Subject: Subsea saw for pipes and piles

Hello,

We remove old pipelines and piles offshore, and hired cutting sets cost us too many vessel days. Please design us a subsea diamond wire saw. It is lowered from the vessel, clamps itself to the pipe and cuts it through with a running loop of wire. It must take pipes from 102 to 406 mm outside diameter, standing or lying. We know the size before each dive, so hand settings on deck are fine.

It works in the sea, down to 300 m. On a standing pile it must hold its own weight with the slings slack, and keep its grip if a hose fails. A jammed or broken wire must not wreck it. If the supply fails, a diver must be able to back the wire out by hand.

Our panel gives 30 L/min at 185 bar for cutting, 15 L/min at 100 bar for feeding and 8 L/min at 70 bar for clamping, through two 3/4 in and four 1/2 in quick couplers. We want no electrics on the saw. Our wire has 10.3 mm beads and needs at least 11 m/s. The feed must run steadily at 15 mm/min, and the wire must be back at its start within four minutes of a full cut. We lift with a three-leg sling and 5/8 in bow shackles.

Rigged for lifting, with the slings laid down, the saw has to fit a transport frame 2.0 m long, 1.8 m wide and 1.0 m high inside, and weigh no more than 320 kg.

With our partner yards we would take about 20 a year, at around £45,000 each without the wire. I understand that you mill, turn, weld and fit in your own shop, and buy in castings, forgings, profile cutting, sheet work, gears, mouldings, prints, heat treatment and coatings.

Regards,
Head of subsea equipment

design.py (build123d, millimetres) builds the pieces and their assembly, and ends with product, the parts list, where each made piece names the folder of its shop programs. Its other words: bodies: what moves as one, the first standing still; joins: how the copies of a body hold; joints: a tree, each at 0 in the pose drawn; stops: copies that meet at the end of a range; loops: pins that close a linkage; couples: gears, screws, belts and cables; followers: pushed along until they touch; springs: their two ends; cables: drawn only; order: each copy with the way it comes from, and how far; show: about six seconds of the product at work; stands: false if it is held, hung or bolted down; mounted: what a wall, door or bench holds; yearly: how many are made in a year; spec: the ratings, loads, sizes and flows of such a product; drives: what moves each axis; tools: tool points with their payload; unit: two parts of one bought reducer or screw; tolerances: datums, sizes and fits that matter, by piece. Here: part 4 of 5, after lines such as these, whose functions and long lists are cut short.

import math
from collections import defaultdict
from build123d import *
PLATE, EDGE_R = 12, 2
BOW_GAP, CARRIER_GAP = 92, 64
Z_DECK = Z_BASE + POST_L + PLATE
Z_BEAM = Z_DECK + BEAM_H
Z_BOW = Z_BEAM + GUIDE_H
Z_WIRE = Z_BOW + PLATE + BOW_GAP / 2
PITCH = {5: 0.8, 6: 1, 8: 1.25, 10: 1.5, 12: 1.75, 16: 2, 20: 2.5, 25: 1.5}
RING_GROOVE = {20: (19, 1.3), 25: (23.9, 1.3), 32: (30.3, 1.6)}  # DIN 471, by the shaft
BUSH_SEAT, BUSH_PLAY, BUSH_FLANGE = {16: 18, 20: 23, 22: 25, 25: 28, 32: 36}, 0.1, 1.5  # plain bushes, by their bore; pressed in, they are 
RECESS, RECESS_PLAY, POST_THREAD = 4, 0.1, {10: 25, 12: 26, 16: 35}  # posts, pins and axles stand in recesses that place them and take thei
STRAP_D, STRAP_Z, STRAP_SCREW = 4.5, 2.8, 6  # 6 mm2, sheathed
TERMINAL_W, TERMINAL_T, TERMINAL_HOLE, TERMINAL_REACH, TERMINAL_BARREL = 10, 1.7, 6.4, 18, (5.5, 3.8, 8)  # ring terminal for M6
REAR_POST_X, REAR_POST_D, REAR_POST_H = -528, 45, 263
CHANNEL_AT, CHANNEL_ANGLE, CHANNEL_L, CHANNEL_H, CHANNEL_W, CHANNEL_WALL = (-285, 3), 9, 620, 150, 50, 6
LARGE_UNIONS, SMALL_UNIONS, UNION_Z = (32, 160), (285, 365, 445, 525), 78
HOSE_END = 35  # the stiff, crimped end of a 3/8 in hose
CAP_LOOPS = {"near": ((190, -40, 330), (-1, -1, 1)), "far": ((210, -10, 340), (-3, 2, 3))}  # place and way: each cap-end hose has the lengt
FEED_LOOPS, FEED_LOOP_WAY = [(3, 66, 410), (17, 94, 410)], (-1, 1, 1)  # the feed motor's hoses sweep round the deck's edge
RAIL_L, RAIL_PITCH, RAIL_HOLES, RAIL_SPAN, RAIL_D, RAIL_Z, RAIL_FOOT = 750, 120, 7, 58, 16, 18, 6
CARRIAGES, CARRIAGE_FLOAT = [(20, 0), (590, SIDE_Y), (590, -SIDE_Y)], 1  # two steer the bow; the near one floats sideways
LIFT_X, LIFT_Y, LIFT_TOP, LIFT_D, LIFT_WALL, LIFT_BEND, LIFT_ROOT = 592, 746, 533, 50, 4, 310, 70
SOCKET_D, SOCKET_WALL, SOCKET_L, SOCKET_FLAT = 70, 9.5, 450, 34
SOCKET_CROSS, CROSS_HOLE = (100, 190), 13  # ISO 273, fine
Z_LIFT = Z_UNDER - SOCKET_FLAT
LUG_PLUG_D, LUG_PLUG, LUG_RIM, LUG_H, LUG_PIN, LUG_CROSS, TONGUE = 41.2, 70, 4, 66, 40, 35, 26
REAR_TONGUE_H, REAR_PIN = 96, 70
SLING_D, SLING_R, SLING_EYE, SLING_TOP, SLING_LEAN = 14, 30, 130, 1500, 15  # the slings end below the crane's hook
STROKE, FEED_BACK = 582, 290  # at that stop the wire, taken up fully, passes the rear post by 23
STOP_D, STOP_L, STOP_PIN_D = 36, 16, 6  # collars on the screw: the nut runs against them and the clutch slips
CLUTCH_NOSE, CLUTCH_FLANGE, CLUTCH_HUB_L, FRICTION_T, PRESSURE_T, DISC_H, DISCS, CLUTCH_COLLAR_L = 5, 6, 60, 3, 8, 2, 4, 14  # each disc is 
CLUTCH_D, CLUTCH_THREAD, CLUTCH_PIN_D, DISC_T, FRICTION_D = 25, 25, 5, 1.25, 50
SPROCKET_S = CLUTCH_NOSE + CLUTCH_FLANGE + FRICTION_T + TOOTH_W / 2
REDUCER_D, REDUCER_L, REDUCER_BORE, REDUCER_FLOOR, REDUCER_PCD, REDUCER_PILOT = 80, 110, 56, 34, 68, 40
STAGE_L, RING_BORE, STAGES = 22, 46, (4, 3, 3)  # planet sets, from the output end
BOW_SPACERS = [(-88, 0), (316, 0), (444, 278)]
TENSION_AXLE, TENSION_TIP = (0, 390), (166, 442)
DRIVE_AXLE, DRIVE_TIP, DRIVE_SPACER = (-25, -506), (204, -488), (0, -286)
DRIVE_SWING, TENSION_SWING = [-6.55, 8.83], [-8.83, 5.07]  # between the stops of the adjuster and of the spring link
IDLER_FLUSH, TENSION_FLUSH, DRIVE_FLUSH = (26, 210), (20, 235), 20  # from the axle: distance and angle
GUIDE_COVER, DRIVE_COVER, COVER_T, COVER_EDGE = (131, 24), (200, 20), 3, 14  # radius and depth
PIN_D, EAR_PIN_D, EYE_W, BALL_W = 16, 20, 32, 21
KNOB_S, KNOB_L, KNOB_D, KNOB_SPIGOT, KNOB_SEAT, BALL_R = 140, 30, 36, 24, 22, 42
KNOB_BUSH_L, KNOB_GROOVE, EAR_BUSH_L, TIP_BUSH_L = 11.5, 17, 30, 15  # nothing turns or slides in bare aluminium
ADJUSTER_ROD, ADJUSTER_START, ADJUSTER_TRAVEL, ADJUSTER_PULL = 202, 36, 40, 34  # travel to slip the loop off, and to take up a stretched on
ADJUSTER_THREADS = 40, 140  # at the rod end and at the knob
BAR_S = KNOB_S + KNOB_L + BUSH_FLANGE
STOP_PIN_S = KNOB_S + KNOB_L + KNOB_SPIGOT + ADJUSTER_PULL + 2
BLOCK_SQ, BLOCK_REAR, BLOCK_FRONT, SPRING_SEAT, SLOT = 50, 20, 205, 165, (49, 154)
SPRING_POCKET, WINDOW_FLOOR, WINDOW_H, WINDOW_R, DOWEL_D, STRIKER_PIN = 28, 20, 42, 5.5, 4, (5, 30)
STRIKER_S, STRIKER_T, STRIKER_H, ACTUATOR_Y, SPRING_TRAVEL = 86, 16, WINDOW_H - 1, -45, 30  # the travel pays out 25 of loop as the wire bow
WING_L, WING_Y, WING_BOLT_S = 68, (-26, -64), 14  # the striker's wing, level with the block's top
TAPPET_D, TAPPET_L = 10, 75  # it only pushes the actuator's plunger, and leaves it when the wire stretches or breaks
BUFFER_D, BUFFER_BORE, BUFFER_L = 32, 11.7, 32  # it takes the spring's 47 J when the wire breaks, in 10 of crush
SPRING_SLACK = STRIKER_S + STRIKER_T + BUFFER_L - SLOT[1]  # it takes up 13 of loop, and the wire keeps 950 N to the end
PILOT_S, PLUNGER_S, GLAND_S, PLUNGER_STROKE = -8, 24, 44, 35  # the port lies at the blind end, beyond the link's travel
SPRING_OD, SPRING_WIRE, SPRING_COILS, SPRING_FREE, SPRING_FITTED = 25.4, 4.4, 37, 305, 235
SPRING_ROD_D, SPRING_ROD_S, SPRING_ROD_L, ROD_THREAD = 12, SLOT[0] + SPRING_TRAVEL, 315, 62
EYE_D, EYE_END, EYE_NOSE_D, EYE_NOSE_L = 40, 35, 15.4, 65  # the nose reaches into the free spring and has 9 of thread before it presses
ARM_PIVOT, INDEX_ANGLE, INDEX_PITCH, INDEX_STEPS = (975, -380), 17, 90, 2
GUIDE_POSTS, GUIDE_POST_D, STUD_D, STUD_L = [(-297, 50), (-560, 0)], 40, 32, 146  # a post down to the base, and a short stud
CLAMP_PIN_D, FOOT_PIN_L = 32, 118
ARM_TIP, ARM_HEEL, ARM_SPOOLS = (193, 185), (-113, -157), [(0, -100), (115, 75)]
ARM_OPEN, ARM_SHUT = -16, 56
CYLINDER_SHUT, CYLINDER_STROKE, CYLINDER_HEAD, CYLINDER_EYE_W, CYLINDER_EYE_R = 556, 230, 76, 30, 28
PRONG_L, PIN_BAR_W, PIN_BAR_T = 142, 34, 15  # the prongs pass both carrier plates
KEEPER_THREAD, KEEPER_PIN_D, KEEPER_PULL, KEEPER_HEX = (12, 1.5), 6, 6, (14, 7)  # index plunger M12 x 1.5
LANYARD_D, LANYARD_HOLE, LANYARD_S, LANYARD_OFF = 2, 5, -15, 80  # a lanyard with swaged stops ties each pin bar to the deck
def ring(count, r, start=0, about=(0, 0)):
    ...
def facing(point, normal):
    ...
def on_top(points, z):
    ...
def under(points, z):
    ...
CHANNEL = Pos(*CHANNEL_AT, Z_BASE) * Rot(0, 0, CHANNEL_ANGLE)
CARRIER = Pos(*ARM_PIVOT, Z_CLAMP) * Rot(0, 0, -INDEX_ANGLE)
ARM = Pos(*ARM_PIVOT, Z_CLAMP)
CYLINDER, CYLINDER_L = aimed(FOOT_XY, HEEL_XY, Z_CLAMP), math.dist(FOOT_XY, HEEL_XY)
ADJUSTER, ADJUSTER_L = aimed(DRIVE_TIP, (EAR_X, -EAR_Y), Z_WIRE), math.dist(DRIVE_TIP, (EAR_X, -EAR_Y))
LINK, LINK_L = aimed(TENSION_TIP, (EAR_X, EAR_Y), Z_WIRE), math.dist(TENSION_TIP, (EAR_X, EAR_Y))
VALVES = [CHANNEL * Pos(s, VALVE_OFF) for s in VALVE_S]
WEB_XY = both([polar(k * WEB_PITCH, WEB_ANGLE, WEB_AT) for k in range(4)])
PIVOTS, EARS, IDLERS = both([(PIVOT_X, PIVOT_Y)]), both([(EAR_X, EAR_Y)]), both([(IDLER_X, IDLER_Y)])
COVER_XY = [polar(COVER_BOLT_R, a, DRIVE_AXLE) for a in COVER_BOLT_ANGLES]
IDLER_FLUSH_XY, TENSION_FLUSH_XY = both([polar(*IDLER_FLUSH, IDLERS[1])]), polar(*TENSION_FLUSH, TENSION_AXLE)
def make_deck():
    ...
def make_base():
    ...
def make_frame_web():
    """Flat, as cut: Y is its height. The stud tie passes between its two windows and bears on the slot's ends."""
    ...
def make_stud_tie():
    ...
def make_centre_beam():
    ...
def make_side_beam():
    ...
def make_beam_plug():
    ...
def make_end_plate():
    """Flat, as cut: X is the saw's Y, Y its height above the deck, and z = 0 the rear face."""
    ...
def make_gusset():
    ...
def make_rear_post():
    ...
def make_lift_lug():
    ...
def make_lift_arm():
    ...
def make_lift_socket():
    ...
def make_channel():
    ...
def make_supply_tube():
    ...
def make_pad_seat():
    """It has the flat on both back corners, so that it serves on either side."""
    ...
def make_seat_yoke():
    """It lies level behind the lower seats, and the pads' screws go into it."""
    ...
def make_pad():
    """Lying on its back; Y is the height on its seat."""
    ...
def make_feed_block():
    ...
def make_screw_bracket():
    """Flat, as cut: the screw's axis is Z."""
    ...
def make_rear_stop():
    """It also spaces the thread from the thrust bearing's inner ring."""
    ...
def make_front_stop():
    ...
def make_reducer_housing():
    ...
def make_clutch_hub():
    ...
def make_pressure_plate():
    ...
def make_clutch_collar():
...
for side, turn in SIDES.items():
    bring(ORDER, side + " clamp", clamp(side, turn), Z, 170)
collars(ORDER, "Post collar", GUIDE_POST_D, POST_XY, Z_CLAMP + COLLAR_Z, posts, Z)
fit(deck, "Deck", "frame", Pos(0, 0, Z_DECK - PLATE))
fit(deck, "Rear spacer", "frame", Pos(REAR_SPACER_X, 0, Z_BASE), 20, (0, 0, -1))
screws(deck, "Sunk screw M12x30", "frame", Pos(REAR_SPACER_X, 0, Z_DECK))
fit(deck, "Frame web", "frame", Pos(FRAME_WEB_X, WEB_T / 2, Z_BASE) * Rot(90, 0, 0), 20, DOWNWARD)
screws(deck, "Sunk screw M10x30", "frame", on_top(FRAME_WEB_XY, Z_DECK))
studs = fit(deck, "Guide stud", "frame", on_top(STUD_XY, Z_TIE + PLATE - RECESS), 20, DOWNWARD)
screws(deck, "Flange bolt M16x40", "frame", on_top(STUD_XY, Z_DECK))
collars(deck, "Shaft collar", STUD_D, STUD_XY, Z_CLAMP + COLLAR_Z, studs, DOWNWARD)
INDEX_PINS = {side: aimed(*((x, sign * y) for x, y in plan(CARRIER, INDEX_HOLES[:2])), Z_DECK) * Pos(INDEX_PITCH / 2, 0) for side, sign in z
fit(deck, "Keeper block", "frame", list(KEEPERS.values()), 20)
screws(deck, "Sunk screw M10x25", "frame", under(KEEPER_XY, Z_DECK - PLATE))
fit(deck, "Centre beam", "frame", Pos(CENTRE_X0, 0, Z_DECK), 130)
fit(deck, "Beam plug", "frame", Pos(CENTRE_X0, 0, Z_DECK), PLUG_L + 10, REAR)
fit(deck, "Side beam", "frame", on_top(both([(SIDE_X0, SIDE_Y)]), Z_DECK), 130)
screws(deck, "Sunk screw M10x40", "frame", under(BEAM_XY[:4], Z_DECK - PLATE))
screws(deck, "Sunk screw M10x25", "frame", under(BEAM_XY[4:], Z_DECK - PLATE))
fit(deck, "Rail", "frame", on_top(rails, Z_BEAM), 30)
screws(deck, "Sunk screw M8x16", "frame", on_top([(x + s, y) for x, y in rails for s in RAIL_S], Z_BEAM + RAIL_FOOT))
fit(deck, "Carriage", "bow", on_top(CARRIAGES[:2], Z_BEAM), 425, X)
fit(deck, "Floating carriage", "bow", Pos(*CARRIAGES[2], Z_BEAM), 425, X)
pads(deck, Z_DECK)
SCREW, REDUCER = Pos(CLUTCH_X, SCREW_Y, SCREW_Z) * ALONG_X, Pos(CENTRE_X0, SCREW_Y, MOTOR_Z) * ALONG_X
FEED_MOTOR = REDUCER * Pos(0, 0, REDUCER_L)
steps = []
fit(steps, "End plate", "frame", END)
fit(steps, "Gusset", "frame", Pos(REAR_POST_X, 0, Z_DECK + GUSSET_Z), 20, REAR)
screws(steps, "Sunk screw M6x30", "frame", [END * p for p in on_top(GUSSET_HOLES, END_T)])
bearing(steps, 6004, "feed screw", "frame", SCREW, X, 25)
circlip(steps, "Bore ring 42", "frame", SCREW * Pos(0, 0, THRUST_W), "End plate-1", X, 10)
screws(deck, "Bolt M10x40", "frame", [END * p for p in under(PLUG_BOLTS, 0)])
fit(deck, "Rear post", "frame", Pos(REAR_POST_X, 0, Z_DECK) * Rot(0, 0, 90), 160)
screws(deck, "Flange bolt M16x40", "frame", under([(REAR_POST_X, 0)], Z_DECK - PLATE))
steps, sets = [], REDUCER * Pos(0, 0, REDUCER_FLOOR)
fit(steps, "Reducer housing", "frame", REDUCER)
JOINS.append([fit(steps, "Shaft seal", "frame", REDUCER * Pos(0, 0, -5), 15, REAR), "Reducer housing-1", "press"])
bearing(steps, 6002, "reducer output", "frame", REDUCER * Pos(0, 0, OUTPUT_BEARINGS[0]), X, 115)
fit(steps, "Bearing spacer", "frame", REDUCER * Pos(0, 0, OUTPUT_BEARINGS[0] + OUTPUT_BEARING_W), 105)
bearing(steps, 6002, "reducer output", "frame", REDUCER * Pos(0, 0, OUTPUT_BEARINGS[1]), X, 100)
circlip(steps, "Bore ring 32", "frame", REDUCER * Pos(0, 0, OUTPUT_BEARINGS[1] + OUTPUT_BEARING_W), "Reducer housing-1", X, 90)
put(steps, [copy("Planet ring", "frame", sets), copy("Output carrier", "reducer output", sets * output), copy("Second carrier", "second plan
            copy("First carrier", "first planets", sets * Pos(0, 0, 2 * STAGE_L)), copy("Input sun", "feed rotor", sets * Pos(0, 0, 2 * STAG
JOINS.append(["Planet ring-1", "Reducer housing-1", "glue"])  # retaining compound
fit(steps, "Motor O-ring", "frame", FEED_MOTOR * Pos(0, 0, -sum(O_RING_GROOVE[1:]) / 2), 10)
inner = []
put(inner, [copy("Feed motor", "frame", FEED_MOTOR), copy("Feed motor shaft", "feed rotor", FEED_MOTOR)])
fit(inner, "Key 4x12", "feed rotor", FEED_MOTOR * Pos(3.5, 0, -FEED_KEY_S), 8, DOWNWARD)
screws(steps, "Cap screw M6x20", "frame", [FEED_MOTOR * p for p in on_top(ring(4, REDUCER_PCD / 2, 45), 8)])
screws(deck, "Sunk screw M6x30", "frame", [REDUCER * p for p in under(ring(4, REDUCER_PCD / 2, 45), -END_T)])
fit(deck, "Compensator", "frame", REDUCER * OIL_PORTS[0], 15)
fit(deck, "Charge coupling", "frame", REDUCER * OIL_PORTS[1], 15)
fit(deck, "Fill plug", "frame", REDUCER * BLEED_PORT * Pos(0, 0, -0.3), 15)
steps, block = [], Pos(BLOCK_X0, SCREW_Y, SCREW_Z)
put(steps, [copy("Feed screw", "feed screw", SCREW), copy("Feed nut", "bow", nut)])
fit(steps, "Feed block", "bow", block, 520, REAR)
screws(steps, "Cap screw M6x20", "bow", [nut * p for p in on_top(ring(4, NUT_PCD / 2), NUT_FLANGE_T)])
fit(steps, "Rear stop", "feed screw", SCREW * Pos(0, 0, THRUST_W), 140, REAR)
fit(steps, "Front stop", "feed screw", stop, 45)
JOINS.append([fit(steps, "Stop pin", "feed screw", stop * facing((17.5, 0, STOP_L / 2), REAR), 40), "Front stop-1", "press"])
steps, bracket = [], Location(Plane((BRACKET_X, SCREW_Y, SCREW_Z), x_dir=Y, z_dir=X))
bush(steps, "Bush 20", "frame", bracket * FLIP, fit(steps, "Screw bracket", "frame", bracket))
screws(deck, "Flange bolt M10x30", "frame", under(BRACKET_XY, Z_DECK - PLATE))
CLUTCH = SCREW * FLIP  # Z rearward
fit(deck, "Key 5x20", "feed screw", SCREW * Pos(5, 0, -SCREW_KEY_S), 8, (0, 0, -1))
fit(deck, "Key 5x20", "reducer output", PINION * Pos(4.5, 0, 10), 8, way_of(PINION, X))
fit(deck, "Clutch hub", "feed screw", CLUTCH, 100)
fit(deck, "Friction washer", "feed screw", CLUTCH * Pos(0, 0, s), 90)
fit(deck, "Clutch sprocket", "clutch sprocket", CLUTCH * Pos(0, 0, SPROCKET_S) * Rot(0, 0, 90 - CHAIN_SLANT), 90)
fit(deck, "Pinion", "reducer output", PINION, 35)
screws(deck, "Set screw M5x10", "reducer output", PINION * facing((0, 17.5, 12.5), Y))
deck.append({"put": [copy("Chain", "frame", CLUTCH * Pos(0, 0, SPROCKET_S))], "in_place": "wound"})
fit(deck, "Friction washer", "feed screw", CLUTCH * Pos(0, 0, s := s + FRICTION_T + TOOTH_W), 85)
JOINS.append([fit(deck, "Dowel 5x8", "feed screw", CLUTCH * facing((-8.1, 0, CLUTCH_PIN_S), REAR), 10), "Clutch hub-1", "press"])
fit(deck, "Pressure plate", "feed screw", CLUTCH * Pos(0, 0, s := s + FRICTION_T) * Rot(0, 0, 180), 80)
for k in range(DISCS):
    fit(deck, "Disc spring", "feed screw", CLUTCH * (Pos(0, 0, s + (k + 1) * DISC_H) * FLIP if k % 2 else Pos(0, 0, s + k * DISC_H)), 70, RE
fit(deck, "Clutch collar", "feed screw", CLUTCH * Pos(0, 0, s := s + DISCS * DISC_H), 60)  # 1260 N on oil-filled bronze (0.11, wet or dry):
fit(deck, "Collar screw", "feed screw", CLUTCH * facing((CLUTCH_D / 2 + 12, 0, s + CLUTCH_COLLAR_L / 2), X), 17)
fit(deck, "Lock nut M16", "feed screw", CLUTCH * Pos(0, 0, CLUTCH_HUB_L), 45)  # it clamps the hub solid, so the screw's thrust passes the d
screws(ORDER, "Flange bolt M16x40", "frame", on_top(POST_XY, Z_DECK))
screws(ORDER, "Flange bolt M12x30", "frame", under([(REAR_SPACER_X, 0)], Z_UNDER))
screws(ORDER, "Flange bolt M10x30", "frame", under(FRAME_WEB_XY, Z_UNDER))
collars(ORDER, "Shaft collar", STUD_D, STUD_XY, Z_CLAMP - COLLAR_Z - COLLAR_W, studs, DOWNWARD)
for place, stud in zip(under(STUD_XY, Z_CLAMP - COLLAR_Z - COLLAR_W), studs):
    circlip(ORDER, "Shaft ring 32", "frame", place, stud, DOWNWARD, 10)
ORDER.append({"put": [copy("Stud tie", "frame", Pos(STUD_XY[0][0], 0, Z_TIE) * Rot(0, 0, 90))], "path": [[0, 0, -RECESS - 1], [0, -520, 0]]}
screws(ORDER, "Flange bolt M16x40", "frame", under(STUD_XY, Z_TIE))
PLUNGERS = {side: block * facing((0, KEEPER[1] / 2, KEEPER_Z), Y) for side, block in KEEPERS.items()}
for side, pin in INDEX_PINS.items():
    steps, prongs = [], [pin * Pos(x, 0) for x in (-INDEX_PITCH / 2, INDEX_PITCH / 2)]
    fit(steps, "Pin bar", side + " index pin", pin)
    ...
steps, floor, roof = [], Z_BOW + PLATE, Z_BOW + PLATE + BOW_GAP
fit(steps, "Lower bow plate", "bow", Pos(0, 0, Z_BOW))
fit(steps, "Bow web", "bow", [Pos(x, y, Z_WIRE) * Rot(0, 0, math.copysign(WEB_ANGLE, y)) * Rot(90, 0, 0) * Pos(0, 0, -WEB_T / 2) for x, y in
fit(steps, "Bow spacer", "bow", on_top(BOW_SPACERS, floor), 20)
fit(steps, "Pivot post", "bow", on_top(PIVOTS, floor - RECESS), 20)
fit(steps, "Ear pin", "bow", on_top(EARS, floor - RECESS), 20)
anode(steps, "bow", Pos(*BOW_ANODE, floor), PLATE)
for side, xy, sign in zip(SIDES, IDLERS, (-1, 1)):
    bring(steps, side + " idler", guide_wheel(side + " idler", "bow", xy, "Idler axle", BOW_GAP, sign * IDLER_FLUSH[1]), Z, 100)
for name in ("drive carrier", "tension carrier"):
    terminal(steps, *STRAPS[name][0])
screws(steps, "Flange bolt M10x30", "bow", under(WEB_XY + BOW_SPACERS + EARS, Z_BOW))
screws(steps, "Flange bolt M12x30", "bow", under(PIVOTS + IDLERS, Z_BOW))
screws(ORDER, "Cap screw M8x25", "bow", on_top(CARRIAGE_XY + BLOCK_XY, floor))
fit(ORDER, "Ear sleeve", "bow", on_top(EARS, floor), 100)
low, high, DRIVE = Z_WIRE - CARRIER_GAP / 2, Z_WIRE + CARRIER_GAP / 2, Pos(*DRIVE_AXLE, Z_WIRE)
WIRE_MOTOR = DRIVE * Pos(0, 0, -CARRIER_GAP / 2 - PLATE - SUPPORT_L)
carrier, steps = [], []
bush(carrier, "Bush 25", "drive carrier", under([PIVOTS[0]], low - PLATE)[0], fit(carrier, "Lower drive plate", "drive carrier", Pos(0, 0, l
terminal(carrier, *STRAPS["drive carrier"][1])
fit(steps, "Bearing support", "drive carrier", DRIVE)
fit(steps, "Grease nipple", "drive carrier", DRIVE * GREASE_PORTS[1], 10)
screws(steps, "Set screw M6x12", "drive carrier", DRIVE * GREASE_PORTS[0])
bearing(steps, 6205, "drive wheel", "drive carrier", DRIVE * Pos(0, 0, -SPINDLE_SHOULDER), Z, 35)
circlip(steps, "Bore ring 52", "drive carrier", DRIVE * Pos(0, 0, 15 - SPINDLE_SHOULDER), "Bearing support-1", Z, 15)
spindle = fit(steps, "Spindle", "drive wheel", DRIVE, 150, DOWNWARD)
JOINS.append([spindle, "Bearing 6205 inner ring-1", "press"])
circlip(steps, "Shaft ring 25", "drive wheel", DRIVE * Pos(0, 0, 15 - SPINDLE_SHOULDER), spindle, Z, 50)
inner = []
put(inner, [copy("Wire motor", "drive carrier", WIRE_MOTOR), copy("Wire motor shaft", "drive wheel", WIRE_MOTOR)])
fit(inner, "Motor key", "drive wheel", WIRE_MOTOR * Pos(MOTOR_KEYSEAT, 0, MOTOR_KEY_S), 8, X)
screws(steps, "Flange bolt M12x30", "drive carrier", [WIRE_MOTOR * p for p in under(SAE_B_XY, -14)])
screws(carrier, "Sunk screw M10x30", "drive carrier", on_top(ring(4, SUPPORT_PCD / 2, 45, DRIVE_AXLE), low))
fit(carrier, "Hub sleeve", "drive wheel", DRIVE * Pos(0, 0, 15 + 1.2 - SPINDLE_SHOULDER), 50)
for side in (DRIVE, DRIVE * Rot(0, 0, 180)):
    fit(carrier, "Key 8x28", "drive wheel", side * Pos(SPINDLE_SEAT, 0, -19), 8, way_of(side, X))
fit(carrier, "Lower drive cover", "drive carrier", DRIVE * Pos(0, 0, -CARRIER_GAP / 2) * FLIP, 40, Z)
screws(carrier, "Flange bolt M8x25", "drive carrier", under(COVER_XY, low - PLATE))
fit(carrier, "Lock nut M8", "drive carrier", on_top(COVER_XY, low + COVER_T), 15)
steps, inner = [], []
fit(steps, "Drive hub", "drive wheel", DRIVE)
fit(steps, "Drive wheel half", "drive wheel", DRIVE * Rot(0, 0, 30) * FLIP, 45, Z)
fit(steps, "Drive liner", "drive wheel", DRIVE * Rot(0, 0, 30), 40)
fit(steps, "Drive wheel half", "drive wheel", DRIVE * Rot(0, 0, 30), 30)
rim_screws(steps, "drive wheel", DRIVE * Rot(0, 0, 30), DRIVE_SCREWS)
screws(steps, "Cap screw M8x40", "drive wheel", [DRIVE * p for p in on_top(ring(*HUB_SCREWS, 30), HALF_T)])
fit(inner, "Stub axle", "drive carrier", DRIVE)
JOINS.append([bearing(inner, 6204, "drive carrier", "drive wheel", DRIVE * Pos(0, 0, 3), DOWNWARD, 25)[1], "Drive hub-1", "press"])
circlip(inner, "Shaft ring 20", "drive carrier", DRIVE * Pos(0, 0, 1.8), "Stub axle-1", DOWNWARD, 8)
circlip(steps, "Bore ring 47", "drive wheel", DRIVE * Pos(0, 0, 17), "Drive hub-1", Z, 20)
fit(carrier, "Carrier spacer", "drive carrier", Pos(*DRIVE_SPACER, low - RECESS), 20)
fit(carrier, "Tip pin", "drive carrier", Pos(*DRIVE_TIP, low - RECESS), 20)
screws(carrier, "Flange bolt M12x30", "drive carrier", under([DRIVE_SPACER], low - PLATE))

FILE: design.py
screws(carrier, "Flange bolt M10x30", "drive carrier", under([DRIVE_TIP], low - PLATE))
fit(carrier, "Rod end sleeve", "drive carrier", Pos(*DRIVE_TIP, low), 70)
steps, inner, KNOB = [], [], ADJUSTER * Pos(KNOB_S, 0) * ALONG_X * Rot(0, 0, 45)
back, bar = way_of(ADJUSTER, REAR), ADJUSTER * Pos(BAR_S, 0)
seat = fit(steps, "Adjuster bar", "adjuster bar", bar)
bush(steps, "Ear bush", "adjuster bar", Pos(*EARS[0], Z_WIRE - EAR_BUSH_L / 2), seat, 35)
bush(steps, "Knob bush", "adjuster bar", bar * facing((0, 0, 0), REAR), seat)
fit(inner, "Knob hub", "knob", KNOB)
fit(inner, "Ball handle", "knob", [KNOB * facing((x, y, KNOB_L / 2), (x, y, 0)) for x, y in ring(4, KNOB_D / 2)], 15)
fit(inner, "Adjuster rod", "adjuster rod", ADJUSTER * facing((ADJUSTER_START, 0, 0), REAR), 105)
JOINS.append([fit(inner, "Dowel 4x20", "adjuster rod", ADJUSTER * facing((ADJUSTER_START, 0, 0), REAR) * facing((-10, 0, ADJUSTER_START - STOP_PIN_S), X), 25), "Adjuster rod-1", "press"])
bring(steps, "knob", inner, back, 75)
screws(steps, "Set screw M5x6", "adjuster bar", bar * under([(KNOB_GROOVE - BUSH_FLANGE, 0)], -15.7)[0])
fit(steps, "Thin nut M16", "adjuster rod", ADJUSTER * facing((64, 0, 0), X), 40, back)
put(steps, [copy("Rod end", "adjuster rod", ADJUSTER), copy("Rod end ball", "drive carrier", ADJUSTER)], back, 35)
bring(carrier, "adjuster", steps, Z, 60)
fit(carrier, "Rod end sleeve", "drive carrier", Pos(*DRIVE_TIP, Z_WIRE + BALL_W / 2), 30)
steps = []
bush(steps, "Bush 25", "drive carrier", Pos(*PIVOTS[0], high + PLATE), fit(steps, "Upper drive plate", "drive carrier", Pos(0, 0, high)))
fit(steps, "Upper drive cover", "drive carrier", DRIVE * Pos(0, 0, CARRIER_GAP / 2), 30, DOWNWARD)
screws(steps, "Flange bolt M8x25", "drive carrier", on_top(COVER_XY, high + PLATE))
fit(steps, "Lock nut M8", "drive carrier", under(COVER_XY, high - COVER_T), 15)
bring(carrier, "drive carrier top", steps, Z, 40)
screws(carrier, "Flange bolt M12x30", "drive carrier", on_top([DRIVE_SPACER, DRIVE_AXLE], high + PLATE))
screws(carrier, "Flange bolt M10x30", "drive carrier", on_top([DRIVE_TIP], high + PLATE))
bring(ORDER, "drive carrier", carrier, Z, 400)

# tension carrier with its spring link
carrier, steps = [], []
bush(carrier, "Bush 25", "tension carrier", under([PIVOTS[1]], low - PLATE)[0], fit(carrier, "Tension plate", "tension carrier", Pos(0, 0, low - PLATE)))
terminal(carrier, *STRAPS["tension carrier"][1])
bring(carrier, "tension wheel", guide_wheel("tension wheel", "tension carrier", TENSION_AXLE, "Tension axle", CARRIER_GAP, TENSION_FLUSH[1]), Z, 70)
fit(carrier, "Tip pin", "tension carrier", Pos(*TENSION_TIP, low - RECESS), 20)

screws(carrier, "Flange bolt M12x30", "tension carrier", under([TENSION_AXLE], low - PLATE))
screws(carrier, "Flange bolt M10x30", "tension carrier", under([TENSION_TIP], low - PLATE))
fit(carrier, "Block sleeve", "tension carrier", Pos(*TENSION_TIP, low), 70)
ahead, inboard = way_of(LINK, X), way_of(LINK, (0, -1, 0))
seat = fit(steps, "Spring block", "spring block", LINK)
bush(steps, "Rod guide", "spring block", LINK * Pos(SPRING_SEAT, 0) * ALONG_X, seat, 55)
for end in (LINK, LINK * FLIP):
    bush(steps, "Tip bush", "spring block", end * Pos(0, 0, BLOCK_SQ / 2 - TIP_BUSH_L), seat)
fit(steps, "Buffer", "spring rod", LINK * Pos(STRIKER_S + STRIKER_T, 0) * ALONG_X, 45, inboard)
fit(steps, "Striker", "spring rod", LINK * Pos(STRIKER_S, 0), 50, inboard)
JOINS.append([fit(steps, "Spring rod", "spring rod", LINK * Pos(SPRING_ROD_S, 0) * ALONG_X, 170), "Buffer-1", "press"])
JOINS.append([fit(steps, "Dowel 5x30", "spring rod", LINK * Pos(STRIKER_S + STRIKER_T / 2, 0, STRIKER_PIN[1] / 2) * FLIP, 45), "Striker-1", "press"])
put(steps, [copy("Actuator", "spring block", LINK), copy("Actuator rod", "plunger", LINK)], inboard, 50)
screws(steps, "Cap screw M6x50", "spring block", [LINK * facing((42, -63, z), (0, -1, 0)) for z in (-16, 16)])
fit(steps, "Tappet", "spring rod", LINK * Pos(STRIKER_S, ACTUATOR_Y) * ALONG_X, TAPPET_L)
screws(steps, "Flange bolt M8x25", "spring rod", LINK * Pos(STRIKER_S + WING_BOLT_S, ACTUATOR_Y, 30))
fit(steps, "Die spring", "spring block", LINK * Pos(SPRING_SEAT, 0) * ALONG_X, 290)
fit(steps, "Spring eye", "spring rod", LINK * Pos(SPRING_SEAT + SPRING_FITTED, 0) * ALONG_X, EYE_NOSE_L + 5, ahead)
bring(carrier, "spring link", steps, Z, 70)
fit(carrier, "Block sleeve", "tension carrier", Pos(*TENSION_TIP, Z_WIRE + BLOCK_SQ / 2 + 0.2), 15)
bush(carrier, "Bush 25", "tension carrier", Pos(*PIVOTS[1], high + PLATE), fit(carrier, "Upper tension plate", "tension carrier", Pos(0, 0, high), 20))
screws(carrier, "Flange bolt M12x30", "tension carrier", on_top([TENSION_AXLE], high + PLATE))
screws(carrier, "Flange bolt M10x30", "tension carrier", on_top([TENSION_TIP], high + PLATE))
bush(carrier, "Spring pin 5x16", "tension carrier", Pos(*TENSION_FLUSH_XY, high + PLATE), "Upper tension plate-1", 20)
bring(ORDER, "tension carrier", carrier, Z, 110)

# top plate and wire
fit(ORDER, "Ear sleeve", "bow", on_top(EARS, Z_WIRE + EYE_W / 2 + 0.2), 40)
fit(ORDER, "Upper bow plate", "bow", Pos(0, 0, roof), 40)
screws(ORDER, "Flange bolt M10x30", "bow", on_top(WEB_XY + BOW_SPACERS + EARS, roof + PLATE))
screws(ORDER, "Flange bolt M12x30", "bow", on_top(PIVOTS + IDLERS, roof + PLATE))
for place in on_top(IDLER_FLUSH_XY, roof + PLATE):
    bush(ORDER, "Spring pin 5x30", "bow", place, "Upper bow plate-1", 35)
ORDER.append({"put": [copy("Diamond wire", "bow", Pos(0, 0, Z_WIRE))], "in_place": "wound"})

# lifting gear
for sign in (-1, 1):
    top = Pos(LIFT_X, sign * LIFT_Y, LIFT_TOP)
    fit(ORDER, "Lift arm", "frame", Pos(LIFT_X, 0, Z_LIFT) * Rot(0, 0, 90 - 90 * sign), 170, (0, sign, 0))
    screws(ORDER, "Bolt M12x90", "frame", [facing((LIFT_X + SOCKET_D / 2, sign * y, Z_LIFT), X) for y in SOCKET_CROSS])
    fit(ORDER, "Lock nut M12", "frame", [facing((LIFT_X - SOCKET_D / 2, sign * y, Z_LIFT), REAR) for y in SOCKET_CROSS], 22)
    fit(ORDER, "Lift lug", "frame", top, 80)
    fit(ORDER, "Washer M12", "frame", top * facing((-LIFT_D / 2, 0, -LUG_CROSS), REAR), 25)
    screws(ORDER, "Bolt M12x70", "frame", top * facing((-LIFT_D / 2 - WASHER[12][2], 0, -LUG_CROSS), REAR))
    fit(ORDER, "Lock nut M12", "frame", top * facing((LIFT_D / 2, 0, -LUG_CROSS), X), 25)
    shackle(ORDER, top * Pos(0, 0, LUG_PIN) * Rot(0, 0, 90 - 90 * sign) * Rot(SLING_LEAN, 0, 0), "Side sling", sign)
shackle(ORDER, Pos(REAR_POST_X, 0, Z_DECK + REAR_POST_H + REAR_PIN) * Rot(0, 0, 90) * Rot(SLING_LEAN, 0, 0), "Rear sling")


def copies(piece, shape):
    return [place * shape for place in PLACES[piece]]


if __name__ == "__main__":
    assembly = Compound(children=[
        *copies("Base plate", make_base()),  # Base plate
        *copies("Eyebolt", make_eyebolt()),  # Eyebolt
        *copies("Washer M16", make_tube(*WASHER[16])),  # Washer M16
        *copies("Lock nut M16", make_lock_nut(16)),  # Lock nut M16
        *copies("Bulkhead channel", make_channel()),  # Bulkhead channel
        *copies("Large union", make_hose_union(24)),  # Large union
        *copies("Thin nut M24x1.5", make_thin_nut(24)),  # Thin nut M24x1.5
        *copies("Large coupler", make_coupler(24)),  # Large coupler
        *copies("Small union", make_tube_union(16)),  # Small union
        *copies("Thin nut M16x1.5", make_thin_nut(16)),  # Thin nut M16x1.5
        *copies("Small coupler", make_coupler(16)),  # Small coupler
        *copies("Anode", make_anode()),  # Anode
        *copies("Lock nut M8", make_lock_nut(8)),  # Lock nut M8
        *copies("Bolt M10x35", make_bolt(10, 35)),  # Bolt M10x35
        *copies("Lock nut M10", make_lock_nut(10)),  # Lock nut M10
        *copies("Feed valve", make_valve(VALVE_PORTS)),  # Feed valve
        *copies("Flow divider", make_valve(DIVIDER_PORTS)),  # Flow divider
        *copies("Supply tube", make_supply_tube()),  # Supply tube
        *copies("Flange bolt M8x25", make_flange_bolt(8, 25)),  # Flange bolt M8x25
        *copies("Ring terminal", make_ring_terminal()),  # Ring terminal
        *copies("Cap screw M6x12", make_cap_screw(6, 12)),  # Cap screw M6x12
        *copies("Seat yoke", make_seat_yoke()),  # Seat yoke
        *copies("Thin nut M10", make_thin_nut(10)),  # Thin nut M10
        *copies("Pad seat", make_pad_seat()),  # Pad seat
        *copies("Pad", make_pad()),  # Pad
        *copies("Washer M10", make_tube(*WASHER[10])),  # Washer M10
        *copies("Pad screw M10x55", make_cap_screw(10, 55, low=True)),  # Pad screw M10x55
        *copies("Sunk screw M12x35", make_sunk_screw(12, 35)),  # Sunk screw M12x35
        *copies("Lift socket", make_lift_socket()),  # Lift socket
        *copies("Washer M12", make_tube(*WASHER[12])),  # Washer M12
        *copies("Flange bolt M12x40", make_flange_bolt(12, 40)),  # Flange bolt M12x40
        *copies("Lock nut M12", make_lock_nut(12)),  # Lock nut M12
        *copies("Guide post", make_guide_post()),  # Guide post
        *copies("Flange bolt M16x40", make_flange_bolt(16, 40)),  # Flange bolt M16x40
        *copies("Post collar", make_shaft_collar(GUIDE_POST_D)),  # Post collar
        *copies("Shaft collar", make_shaft_collar(STUD_D)),  # Shaft collar
        *copies("Cap screw M6x16", make_cap_screw(6, 16)),  # Cap screw M6x16
        *copies("Clamp carrier plate", make_clamp_carrier_plate()),  # Clamp carrier plate
        *copies("Bush 32", make_bush(32, 26, 40, 2)),  # Bush 32
        *copies("Carrier spool", make_carrier_spool()),  # Carrier spool
        *copies("Flange bolt M12x30", make_flange_bolt(12, 30)),  # Flange bolt M12x30
        *copies("Foot pin", make_foot_pin()),  # Foot pin
        *copies("Shaft ring 32", make_circlip(RING_GROOVE[32][0], 38, 1.5)),  # Shaft ring 32
        *copies("Foot sleeve", make_foot_sleeve()),  # Foot sleeve
        *copies("Clamp cylinder", make_cylinder()),  # Clamp cylinder
        *copies("Cylinder rod", make_cylinder_rod()),  # Cylinder rod
        *copies("Eye bush", make_tube(BUSH_SEAT[32], CLAMP_PIN_D + 0.06, CYLINDER_EYE_W)),  # Eye bush
        *copies("Left arm plate", make_left_arm_plate()),  # Left arm plate
        *copies("Arm pin", make_arm_pin()),  # Arm pin
        *copies("Arm spool", make_arm_spool()),  # Arm spool
        *copies("Arm screw M16x35", make_sunk_screw(16, 35)),  # Arm screw M16x35
        *copies("Heel sleeve", make_heel_sleeve()),  # Heel sleeve
        *copies("Roller", make_roller()),  # Roller
        *copies("Roller axle", make_roller_axle()),  # Roller axle
        *copies("Right arm plate", make_right_arm_plate()),  # Right arm plate
        *copies("Bolt M16x160", make_bolt(16, 160)),  # Bolt M16x160
        *copies("Deck", make_deck()),  # Deck
        *copies("Rear spacer", make_rear_spacer()),  # Rear spacer
        *copies("Sunk screw M12x30", make_sunk_screw(12, 30)),  # Sunk screw M12x30
        *copies("Frame web", make_frame_web()),  # Frame web
        *copies("Sunk screw M10x30", make_sunk_screw(10, 30)),  # Sunk screw M10x30
        *copies("Guide stud", make_guide_stud()),  # Guide stud
        *copies("Stud tie", make_stud_tie()),  # Stud tie
        *copies("Centre beam", make_centre_beam()),  # Centre beam
        *copies("Beam plug", make_beam_plug()),  # Beam plug
        *copies("Side beam", make_side_beam()),  # Side beam
        *copies("Sunk screw M10x40", make_sunk_screw(10, 40)),  # Sunk screw M10x40
        *copies("Sunk screw M10x25", make_sunk_screw(10, 25)),  # Sunk screw M10x25
        *copies("Rail", make_rail()),  # Rail
        *copies("Sunk screw M8x16", make_sunk_screw(8, 16)),  # Sunk screw M8x16
        *copies("Carriage", make_carriage()),  # Carriage
        *copies("Floating carriage", make_carriage(CARRIAGE_FLOAT)),  # Floating carriage
        *copies("End plate", make_end_plate()),  # End plate
        *copies("Gusset", make_gusset()),  # Gusset
        *copies("Sunk screw M6x30", make_sunk_screw(6, 30)),  # Sunk screw M6x30
        *copies("Bearing 6004 inner ring", make_inner_ring(20, 42, 12)),  # Bearing 6004 inner ring
        *copies("Bearing 6004 outer ring", make_outer_ring(20, 42, 12)),  # Bearing 6004 outer ring
        *copies("Bore ring 42", make_circlip(44.5, 35, 1.75)),  # Bore ring 42
        *copies("Bolt M10x40", make_bolt(10, 40)),  # Bolt M10x40
        *copies("Rear post", make_rear_post()),  # Rear post
        *copies("Reducer housing", make_reducer_housing()),  # Reducer housing
        *copies("Shaft seal", make_shaft_seal()),  # Shaft seal
        *copies("Bearing 6002 inner ring", make_inner_ring(15, 32, 9)),  # Bearing 6002 inner ring
        *copies("Bearing 6002 outer ring", make_outer_ring(15, 32, 9)),  # Bearing 6002 outer ring
        *copies("Bearing spacer", make_bearing_spacer()),  # Bearing spacer
        *copies("Bore ring 32", make_circlip(33.7, 26.5, 1.2)),  # Bore ring 32
        *copies("Planet ring", make_planet_ring()),  # Planet ring
        *copies("Output carrier", make_planet_stage(0)),  # Output carrier
        *copies("Second carrier", make_planet_stage(1)),  # Second carrier
        *copies("First carrier", make_planet_stage(2)),  # First carrier
        *copies("Input sun", make_input_sun()),  # Input sun
        *copies("Motor O-ring", make_o_ring(56, 1.5)),  # Motor O-ring
        *copies("Feed motor", make_feed_motor()),  # Feed motor
        *copies("Feed motor shaft", make_feed_motor_shaft()),  # Feed motor shaft
        *copies("Key 4x12", make_key(4, 4, 12)),  # Key 4x12
        *copies("Compensator", make_compensator()),  # Compensator
        *copies("Charge coupling", make_charge_coupling()),  # Charge coupling
        *copies("Fill plug", make_set_screw(8, 8)),  # Fill plug
        *copies("Cap screw M6x20", make_cap_screw(6, 20)),  # Cap screw M6x20
        *copies("Feed screw", make_feed_screw()),  # Feed screw
        *copies("Feed nut", make_feed_nut()),  # Feed nut
        *copies("Feed block", make_feed_block()),  # Feed block
        *copies("Rear stop", make_rear_stop()),  # Rear stop
        *copies("Front stop", make_front_stop()),  # Front stop
        *copies("Stop pin", make_tube(STOP_PIN_D, 0, 35)),  # Stop pin
        *copies("Screw bracket", make_screw_bracket()),  # Screw bracket
        *copies("Bush 20", make_bush(20, 21.5, 30)),  # Bush 20
        *copies("Flange bolt M10x30", make_flange_bolt(10, 30)),  # Flange bolt M10x30
        *copies("Key 5x20", make_key(5, 5, 20)),  # Key 5x20
        *copies("Clutch hub", make_clutch_hub()),  # Clutch hub
        *copies("Friction washer", make_tube(FRICTION_D, CLUTCH_D + 0.2, FRICTION_T)),  # Friction washer
        *copies("Clutch sprocket", make_clutch_sprocket()),  # Clutch sprocket
        *copies("Pinion", make_pinion()),  # Pinion
        *copies("Set screw M5x10", make_set_screw(5, 10)),  # Set screw M5x10
        *copies("Chain", make_chain()),  # Chain
        *copies("Dowel 5x8", make_tube(CLUTCH_PIN_D, 0, 8)),  # Dowel 5x8
        *copies("Pressure plate", make_pressure_plate()),  # Pressure plate
        *copies("Disc spring", make_disc_spring()),  # Disc spring
        *copies("Clutch collar", make_clutch_collar()),  # Clutch collar
        *copies("Collar screw", make_set_screw(6, 12)),  # Collar screw
        *copies("Pin bar", make_pin_bar()),  # Pin bar
        *copies("Prong", make_prong()),  # Prong
        *copies("Hand knob", make_hand_knob()),  # Hand knob
        *copies("Keeper block", make_keeper_block()),  # Keeper block
        *copies("Keeper body", make_keeper_body()),  # Keeper body
        *copies("Keeper pin", make_keeper_pin()),  # Keeper pin
        *copies("Lower bow plate", make_lower_bow_plate()),  # Lower bow plate
        *copies("Bow web", make_bow_web()),  # Bow web
        *copies("Bow spacer", make_bow_spacer()),  # Bow spacer
        *copies("Pivot post", make_pivot_post()),  # Pivot post
        *copies("Ear pin", make_ear_pin()),  # Ear pin
        *copies("Guide wheel half", make_guide_half()),  # Guide wheel half
        *copies("Bearing 6204 inner ring", make_inner_ring(20, 47, 14)),  # Bearing 6204 inner ring
        *copies("Bearing 6204 outer ring", make_outer_ring(20, 47, 14)),  # Bearing 6204 outer ring
        *copies("Bore ring 47", make_circlip(49.5, 39, 1.75)),  # Bore ring 47
        *copies("Idler axle", make_idler_axle()),  # Idler axle
        *copies("Shaft ring 20", make_circlip(RING_GROOVE[20][0], 25, 1.2)),  # Shaft ring 20
        *copies("Guide liner", make_guide_liner()),  # Guide liner
        *copies("Cap screw M6x40", make_cap_screw(6, 40)),  # Cap screw M6x40
        *copies("Lock nut M6", make_lock_nut(6)),  # Lock nut M6
        *copies("Axle sleeve", make_axle_sleeve()),  # Axle sleeve
        *copies("Cover O-ring", make_o_ring(20, 3.5)),  # Cover O-ring
        *copies("Guide cover", make_guide_cover()),  # Guide cover
        *copies("Lower guide cover", make_lower_guide_cover()),  # Lower guide cover
        *copies("Cover block", make_cover_block()),  # Cover block
        *copies("Cap screw M8x25", make_cap_screw(8, 25)),  # Cap screw M8x25
        *copies("Ear sleeve", make_ear_sleeve()),  # Ear sleeve
        *copies("Lower drive plate", make_lower_drive_plate()),  # Lower drive plate
        *copies("Bush 25", make_bush(25, 16.5, 35)),  # Bush 25
        *copies("Bearing support", make_bearing_support()),  # Bearing support
        *copies("Grease nipple", make_grease_nipple()),  # Grease nipple
        *copies("Grease relief", make_grease_relief()),  # Grease relief
        *copies("Set screw M6x12", make_set_screw(6, 12)),  # Set screw M6x12
        *copies("Bearing 6205 inner ring", make_inner_ring(25, 52, 15)),  # Bearing 6205 inner ring
        *copies("Bearing 6205 outer ring", make_outer_ring(25, 52, 15)),  # Bearing 6205 outer ring
        *copies("Bore ring 52", make_circlip(55, 44, 2)),  # Bore ring 52
        *copies("Spindle", make_spindle()),  # Spindle
        *copies("Shaft ring 25", make_circlip(RING_GROOVE[25][0], 30.5, 1.2)),  # Shaft ring 25
        *copies("Wire motor", make_wire_motor()),  # Wire motor
        *copies("Wire motor shaft", make_wire_motor_shaft()),  # Wire motor shaft
        *copies("Motor key", make_square_key()),  # Motor key
        *copies("Hub sleeve", make_hub_sleeve()),  # Hub sleeve
        *copies("Key 8x28", make_key(8, 7, 28)),  # Key 8x28
        *copies("Lower drive cover", make_lower_drive_cover()),  # Lower drive cover

        *copies("Drive hub", make_drive_hub()),  # Drive hub
        *copies("Drive wheel half", make_drive_half()),  # Drive wheel half
        *copies("Drive liner", make_drive_liner()),  # Drive liner
        *copies("Cap screw M8x40", make_cap_screw(8, 40)),  # Cap screw M8x40
        *copies("Stub axle", make_stub_axle()),  # Stub axle
        *copies("Carrier spacer", make_carrier_spacer()),  # Carrier spacer
        *copies("Tip pin", make_tip_pin()),  # Tip pin
        *copies("Rod end sleeve", make_rod_end_sleeve()),  # Rod end sleeve
        *copies("Adjuster bar", make_adjuster_bar()),  # Adjuster bar
        *copies("Ear bush", make_sleeve_bush(EAR_PIN_D, EAR_BUSH_L)),  # Ear bush
        *copies("Knob bush", make_bush(KNOB_SEAT, KNOB_BUSH_L, 30)),  # Knob bush
        *copies("Knob hub", make_knob_hub()),  # Knob hub
        *copies("Ball handle", make_ball_handle()),  # Ball handle
        *copies("Adjuster rod", make_adjuster_rod()),  # Adjuster rod
        *copies("Dowel 4x20", make_tube(DOWEL_D, 0, 20)),  # Dowel 4x20
        *copies("Set screw M5x6", make_set_screw(5, 6)),  # Set screw M5x6
        *copies("Thin nut M16", make_thin_nut(16)),  # Thin nut M16
        *copies("Rod end", make_rod_end()),  # Rod end
        *copies("Rod end ball", make_rod_end_ball()),  # Rod end ball
        *copies("Upper drive plate", make_upper_drive_plate()),  # Upper drive plate
        *copies("Upper drive cover", make_upper_drive_cover()),  # Upper drive cover
        *copies("Tension plate", make_tension_plate()),  # Tension plate
        *copies("Upper tension plate", make_upper_tension_plate()),  # Upper tension plate
        *copies("Tension axle", make_tension_axle()),  # Tension axle
        *copies("Block sleeve", make_block_sleeve()),  # Block sleeve
        *copies("Spring block", make_spring_block()),  # Spring block
        *copies("Rod guide", make_rod_guide()),  # Rod guide
        *copies("Tip bush", make_sleeve_bush(PIN_D, TIP_BUSH_L)),  # Tip bush
        *copies("Buffer", make_tube(BUFFER_D, BUFFER_BORE, BUFFER_L)),  # Buffer
        *copies("Striker", make_striker()),  # Striker
        *copies("Spring rod", make_spring_rod()),  # Spring rod
        *copies("Dowel 5x30", make_tube(STRIKER_PIN[0], 0, STRIKER_PIN[1])),  # Dowel 5x30
        *copies("Actuator", make_actuator()),  # Actuator
        *copies("Actuator rod", make_actuator_rod()),  # Actuator rod
        *copies("Cap screw M6x50", make_cap_screw(6, 50)),  # Cap screw M6x50
        *copies("Tappet", make_tube(TAPPET_D, 0, TAPPET_L)),  # Tappet
        *copies("Die spring", make_die_spring()),  # Die spring
        *copies("Spring eye", make_spring_eye()),  # Spring eye
        *copies("Spring pin 5x16", make_spring_pin(16)),  # Spring pin 5x16
        *copies("Upper bow plate", make_upper_bow_plate()),  # Upper bow plate
        *copies("Spring pin 5x30", make_spring_pin(30)),  # Spring pin 5x30
        *copies("Diamond wire", make_diamond_wire()),  # Diamond wire
        *copies("Lift arm", make_lift_arm()),  # Lift arm
        *copies("Bolt M12x90", make_bolt(12, 90)),  # Bolt M12x90
        *copies("Lift lug", make_lift_lug()),  # Lift lug
        *copies("Bolt M12x70", make_bolt(12, 70)),  # Bolt M12x70
        *copies("Shackle", make_shackle()),  # Shackle
        *copies("Side sling", make_sling(SLING_L["Side sling"])),  # Side sling
        *copies("Shackle bolt", make_bolt(20, 100)),  # Shackle bolt
        *copies("Shackle nut", make_lock_nut(20)),  # Shackle nut
        *copies("Rear sling", make_sling(SLING_L["Rear sling"])),  # Rear sling
    ])

AL, SS = "aluminium 6061-T6", "stainless steel 316"
YELLOW, BLACK, ANODISED, STAINLESS = "#e6dc32 paint", "#181c20 plastic", "aluminium", "stainless steel"
STANDARDS = {"Bolt": "ISO4017", "Cap screw": "ISO4762", "Sunk screw": "ISO10642", "Set screw": "ISO4026", "Lock nut": "ISO7040", "Thin nut": "ISO4035", "Washer": "ISO7089"}
# A wheel bearing has its one seal toward the sea and grease behind it, so no air is there for the depth to press; the reducer's run open in oil
BEARING_SEALS = {6002: "", 6004: " 2RS", 6204: " RS", 6205: " RS"}
PLANET_SETS = "planetary gearbox sets 3:1, 3:1 and 4:1 in one ring gear, 36:1, 40 N m, stainless output shaft"
LEAD_SCREW = "lead screw Tr 26 x 5, stainless, ends machined, with bronze flange nut"
WIRE_MOTOR_NAME = "hydraulic gear motor 46 cc, SAE B, 7/8 in keyed shaft, 185 bar, 135 N m, with elbows"
FEED_MOTOR_NAME = "hydraulic orbital motor 8 cc, 100 bar, 11 N m, 1900 rpm"
CYLINDER_NAME = "hydraulic cylinder 50/25 x 230, tie-rod, stainless rod, eye ends for 32 mm pins, pilot-operated check valve built into the cap, 140 bar"
ROD_END_NAME = "rod end M16, female, bore 16, stainless with bronze ball"
KEEPER_NAME = "index plunger M12x1.5, pin 6, travel 6, with rest position, stainless"
ACTUATOR_NAME = "hydraulic master cylinder 10 x 35 with return spring and bleed screw, stainless"


def made(folder, material, finish, threads=None):
    return {"folder": folder, "material": material, "finish": finish, **({"threads": threads} if threads else {})}


def bought(name, grams, material=SS, finish=STAINLESS, **more):
    return {"bought": name, "grams": grams, "material": material, "finish": finish, **more}


def plain_bush(name, grams):
    """PPS takes up under 0.1% of water, so the bore keeps its size in the sea."""
    return bought(name + ", PPS compound for use under water", grams, "filled pps with solid lubricant", "dark grey plastic")


def thread(d, start, end, male=False, pitch=None):
    return {"male": male, "d": d, "pitch": pitch or PITCH[d], "from": list(start), "to": list(end)}


def hinge(name, on, moves, at, axis=Z, **more):
    return {"name": name, "type": "hinge", "on": on, "moves": moves, "at": list(at), "axis": list(axis), **more}


def slide(name, on, moves, at, axis, span, **more):
    return {"name": name, "type": "slide", "on": on, "moves": moves, "at": list(at), "axis": list(axis), "range": span, **more}


THREADS = {
    "Clutch hub": [thread(CLUTCH_D, (0, 0, CLUTCH_HUB_L), (0, 0, CLUTCH_HUB_L - CLUTCH_THREAD), True)],
    "Clutch collar": [thread(CLUTCH_D, (0, 0, 0), (0, 0, CLUTCH_COLLAR_L)), thread(6, (26, 0, CLUTCH_COLLAR_L / 2), (CLUTCH_D / 2, 0, CLUTCH_COLLAR_L / 2))],
    "Spring rod": [thread(12, (0, 0, SPRING_ROD_L), (0, 0, SPRING_ROD_L - ROD_THREAD), True)],
    "Adjuster rod": [thread(16, (0, 0, 0), (0, 0, -ADJUSTER_THREADS[0]), True), thread(16, (0, 0, -ADJUSTER_ROD), (0, 0, ADJUSTER_THREADS[1] - ADJUSTER_ROD), True)],
    "Knob hub": [thread(16, (0, 0, 0), (0, 0, KNOB_L + KNOB_SPIGOT))],
    "Spring eye": [thread(12, (0, 0, -EYE_NOSE_L), (0, 0, ROD_THREAD - EYE_NOSE_L))],
}

JOINTS = [
    slide("feed", "frame", "bow", (*CARRIAGES[0], Z_BEAM + RAIL_Z), X, [-FEED_BACK, STROKE - FEED_BACK]),
    hinge("feed screw", "frame", "feed screw", point_of(SCREW), X),
    hinge("clutch slip", "feed screw", "clutch sprocket", point_of(CLUTCH, (0, 0, SPROCKET_S)), X, holds_by=["Friction washer-2", "Clutch sprocket-1"]),
    *(hinge(name, "frame", name, point_of(REDUCER, (0, 0, REDUCER_FLOOR + k * STAGE_L + 4)), X) for k, name in enumerate(("reducer output", "second planets", "first planets", "feed rotor"))),
    hinge("drive carrier", "bow", "drive carrier", (*PIVOTS[0], Z_WIRE), range=DRIVE_SWING),
    hinge("wire drive", "drive carrier", "drive wheel", (*DRIVE_AXLE, Z_WIRE)),
    hinge("near idler", "bow", "near idler", (*IDLERS[0], Z_WIRE)),
    hinge("far idler", "bow", "far idler", (*IDLERS[1], Z_WIRE)),
    hinge("tension carrier", "bow", "tension carrier", (*PIVOTS[1], Z_WIRE), range=TENSION_SWING),
    hinge("tension wheel", "tension carrier", "tension wheel", (*TENSION_AXLE, Z_WIRE)),
    hinge("adjuster swing", "bow", "adjuster bar", (*EARS[0], Z_WIRE)),
    hinge("tension knob", "adjuster bar", "knob", point_of(KNOB, (0, 0, KNOB_L)), way_of(ADJUSTER, X), range=[-360 * ADJUSTER_TRAVEL / PITCH[16], 360 * ADJUSTER_PULL / PITCH[16]]),
    slide("adjuster rod", "adjuster bar", "adjuster rod", point_of(KNOB, (0, 0, KNOB_L)), way_of(ADJUSTER, X), [-ADJUSTER_PULL, ADJUSTER_TRAVEL]),
    hinge("link swing", "bow", "spring rod", (*EARS[1], Z_WIRE)),
    slide("spring stroke", "spring rod", "spring block", point_of(LINK, (SPRING_SEAT, 0, 0)), way_of(LINK, X), [SPRING_SLACK, SPRING_TRAVEL], holds_by="load"),
    slide("plunger", "spring block", "plunger", point_of(LINK, (GLAND_S, ACTUATOR_Y, 0)), way_of(LINK, X), [-PLUNGER_STROKE, 0]),
]
LOOPS = [{"between": ["adjuster rod", "drive carrier"], "at": [*DRIVE_TIP, Z_WIRE], "axis": Z}, {"between": ["spring block", "tension carrier"], "at": [*TENSION_TIP, Z_WIRE], "axis": Z}]
STOPS = [
    {"joint": "feed", "at": -FEED_BACK, "between": ["Feed nut-1", "Rear stop-1"]},
    {"joint": "feed", "at": STROKE - FEED_BACK, "between": ["Feed nut-1", "Front stop-1"]},
    {"joint": "adjuster rod", "at": ADJUSTER_TRAVEL, "between": ["Adjuster rod-1", "Adjuster bar-1"]},
    {"joint": "adjuster rod", "at": -ADJUSTER_PULL, "between": ["Dowel 4x20-1", "Knob hub-1"]},
    {"joint": "spring stroke", "at": SPRING_TRAVEL, "between": ["Spring rod-1", "Spring block-1"]},
    {"joint": "spring stroke", "at": SPRING_SLACK, "between": ["Buffer-1", "Spring block-1"]},
    {"joint": "plunger", "at": 0, "between": ["Actuator rod-1", "Actuator-1"]},
]
DRIVES = [
    {"joint": "wire drive", "by": ["Wire motor-1", "Wire motor shaft-1"], "rated": 120, "peak": 135, "speed": 3660},
    {"joint": "feed", "by": ["Feed motor-1", "Feed motor shaft-1"], "rated": 1500, "peak": 2000, "speed": 3.1},  # the clutch limits the force: cutting takes 350 N, lifting the bow in a vertical cut 800
]
for k, (side, turn) in enumerate(SIDES.items(), 1):
    axis, carrier, ram = way_of(turn), turn * CARRIER, turn * CYLINDER
    JOINTS += [
        slide(side + " keeper", "frame", side + " keeper", point_of(PLUNGERS[side]), way_of(PLUNGERS[side]), [0, KEEPER_PULL], holds_by=[f"Keeper body-{k}", f"Keeper pin-{k}"]),
        slide(side + " index pin", "frame", side + " index pin", point_of(INDEX_PINS[side]), Z, [0, PRONG_L + 4], after={"feed": -FEED_BACK, side + " keeper": KEEPER_PULL}, comes_out=True,
              holds_by=[f"Keeper pin-{k}", f"Pin bar-{k}"]),
        slide(side + " index", "frame", side + " clamp carrier", point_of(carrier, (*GUIDE_POSTS[0], 0)), way_of(carrier, X), [-INDEX_STEPS * INDEX_PITCH, 0],
              after={"feed": -FEED_BACK, side + " keeper": KEEPER_PULL, side + " index pin": PRONG_L + 4}, holds_by=[f"Prong-{2 * k}", f"Clamp carrier plate-{k + 1}"]),
        hinge(side + " clamp", side + " clamp carrier", side + " arm", point_of(carrier), axis, range=[ARM_OPEN, ARM_SHUT]),
        hinge(side + " roller", side + " arm", side + " roller", point_of(turn * ARM, (*ARM_TIP, 0)), axis),
        hinge(side + " cylinder swing", side + " clamp carrier", side + " cylinder", point_of(ram), axis),
        slide(side + " cylinder stroke", side + " cylinder", side + " rod", point_of(ram, (HEAD_X, 0, 0)), way_of(ram, X), [CYLINDER_SHUT - CYLINDER_L, CYLINDER_SHUT + CYLINDER_STROKE - CYLINDER_L]),
    ]
    LOOPS.append({"between": [side + " rod", side + " arm"], "at": point_of(ram, (CYLINDER_L, 0, 0)), "axis": axis})
    STOPS += [{"joint": side + " index", "at": at, "between": [f"Clamp carrier plate-{2 * k}", f"Guide post-{k}"]} for at in (-INDEX_STEPS * INDEX_PITCH, 0)]
    STOPS.append({"joint": side + " index pin", "at": 0, "between": [f"Pin bar-{k}", "Deck-1"]})
    DRIVES.append({"joint": side + " clamp", "by": [f"Clamp cylinder-{k}", f"Cylinder rod-{k}"], "rated": 1850, "peak": 2640, "speed": 10})  # 70 bar on 50 mm, at the shortest and longest lever


def lead(body, point, way, place=Location()):
    return [body, point_of(place, point), way_of(place, tuple(Vector(way).normalized()))]


def hose(d, *through):
    return {"d": d, "finish": "black rubber", "through": list(through)}


def strap(name, *between):
    (first, start), (second, end), mouth = *STRAPS[name], (TERMINAL_REACH, 0, STRAP_Z)
    return hose(STRAP_D, lead(first, mouth, X, start), *between, lead(second, mouth, REAR, end))


def from_union(s, d):
    return lead("frame", (s, CHANNEL_W - CHANNEL_WALL - 2.7 * d, UNION_Z), (0, -1, 0), CHANNEL)


def to_wire_motor(side, reach, nose):
    return lead("drive carrier", Vector(WIRE_MOTOR_OFF, side * (WIRE_MOTOR_W[1] / 2 + reach), WIRE_PORT_Z) + Vector(nose) * 1.5 * WIRE_ELBOW, -Vector(nose), WIRE_MOTOR)


def from_valve(k, x):
    return lead("frame", (x, 0, VALVE_BLOCK[2] + 1.2 * SMALL_PORT), Z, VALVES[k])


# The hoses are SAE 100R17: their lengths keep the 3/8 in ones over R65 and the 5/8 in ones over R100, at any feed and index
HOSES = [
    hose(24, from_union(LARGE_UNIONS[0], 24), lead("frame", (-206, -170, 172), (0.4, -0.9, 0.1)), lead("drive carrier", (37, -357, 90), (0.7, -0.7, 0)),
         lead("drive carrier", (197, -514, 94), (0.3, -0.85, 0.5)), lead("drive carrier", (210, -800, 330), (-0.3, -0.5, 0.8)), lead("drive carrier", (112, -768, 425), (-0.6, 0.8, 0)),
         to_wire_motor(*WIRE_PORTS[0])),
    hose(24, from_union(LARGE_UNIONS[1], 24), lead("frame", (-78, -130, 140), (0.3, -0.95, -0.25)), lead("drive carrier", (12, -262, 65), (0.65, -0.75, -0.4)),
         lead("drive carrier", (165, -375, 35), (0.9, -0.4, 0.15)), lead("drive carrier", (250, -400, 155), (-0.05, -0.15, 1)), lead("drive carrier", (150, -415, 255), (-1, 0, 0.2)),
         to_wire_motor(*WIRE_PORTS[1])),
    *(hose(17, from_valve(0, x), lead("frame", loop, FEED_LOOP_WAY), lead("frame", (0, y, FEED_MOTOR_L + 1.2 * SMALL_PORT), DOWNWARD, FEED_MOTOR))
      for x, loop, y in zip(VALVE_PORTS, FEED_LOOPS, FEED_PORTS)),
    hose(8, from_valve(0, VALVE_PORTS[2]), lead("frame", (75, 30, 295), Y), lead("frame", (65, 150, 270), (0, 1, -0.5)), lead("bow", (45, 350, 80), Y), lead("bow", (45, 450, 260), Z), lead("bow", (45, 430, Z_BEAM - 50), Z),
         lead("bow", (108, 411, Z_BEAM + 16), (1, -0.3, 0)), lead("spring block", (PILOT_S, ACTUATOR_Y, -30), Z, LINK)),
]
for (side, turn), outlets in zip(SIDES.items(), (DIVIDER_PORTS[2::-2], DIVIDER_PORTS[3::-2])):
    body, ram = side + " cylinder", turn * CYLINDER
    cap, head = (Vector(x - 1.5 * SMALL_PORT, -CYLINDER_HEAD / 2 - reach) for x, reach in CYLINDER_PORTS)
    HOSES += [hose(17, from_valve(1, outlets[0]), lead("frame", *CAP_LOOPS[side]), lead(body, (cap.X - HOSE_END, cap.Y, 0), X, ram), lead(body, cap, X, ram)),
              hose(17, from_valve(1, outlets[1]), lead(body, (-30, head.Y, 0), X, ram), lead(body, head, X, ram))]
LANYARDS = [
    {"d": LANYARD_D, "finish": STAINLESS, "through": [
        lead(side + " index pin", (LANYARD_S, out * PIN_BAR_W / 2, PIN_BAR_T / 2), (0, out, 0), pin), lead("frame", (-110, out * 48, 20), REAR, pin), lead("frame", (-110, out * 90, 30), X, pin),
        lead("frame", (LANYARD_S, out * LANYARD_OFF, 0), DOWNWARD, pin)]}
    for (side, pin), out in zip(INDEX_PINS.items(), (-1, 1))]
BONDS = []
for side, sign, wheel_carrier in zip(SIDES, (-1, 1), ("drive carrier", "tension carrier")):
    BONDS += [strap(wheel_carrier, lead("bow", (120, sign * 275, Z_BOW - 7), (0, sign, 0))),
              strap(side + " clamp carrier", lead("frame", (600, sign * 290, 125), (0, sign, 1)), lead(side + " clamp carrier", (730, sign * 385, 255), (0.4, 0, 1))),
              strap(side + " arm", lead(side + " clamp carrier", (875, sign * 335, 250), X))]

product = {
    "name": "Subsea diamond wire saw, 102-406 mm",
    "yearly": 20,
    "pieces": {
        "Base plate": made("base_plate", AL, YELLOW),
        "Bulkhead channel": made("bulkhead_channel", AL, ANODISED),
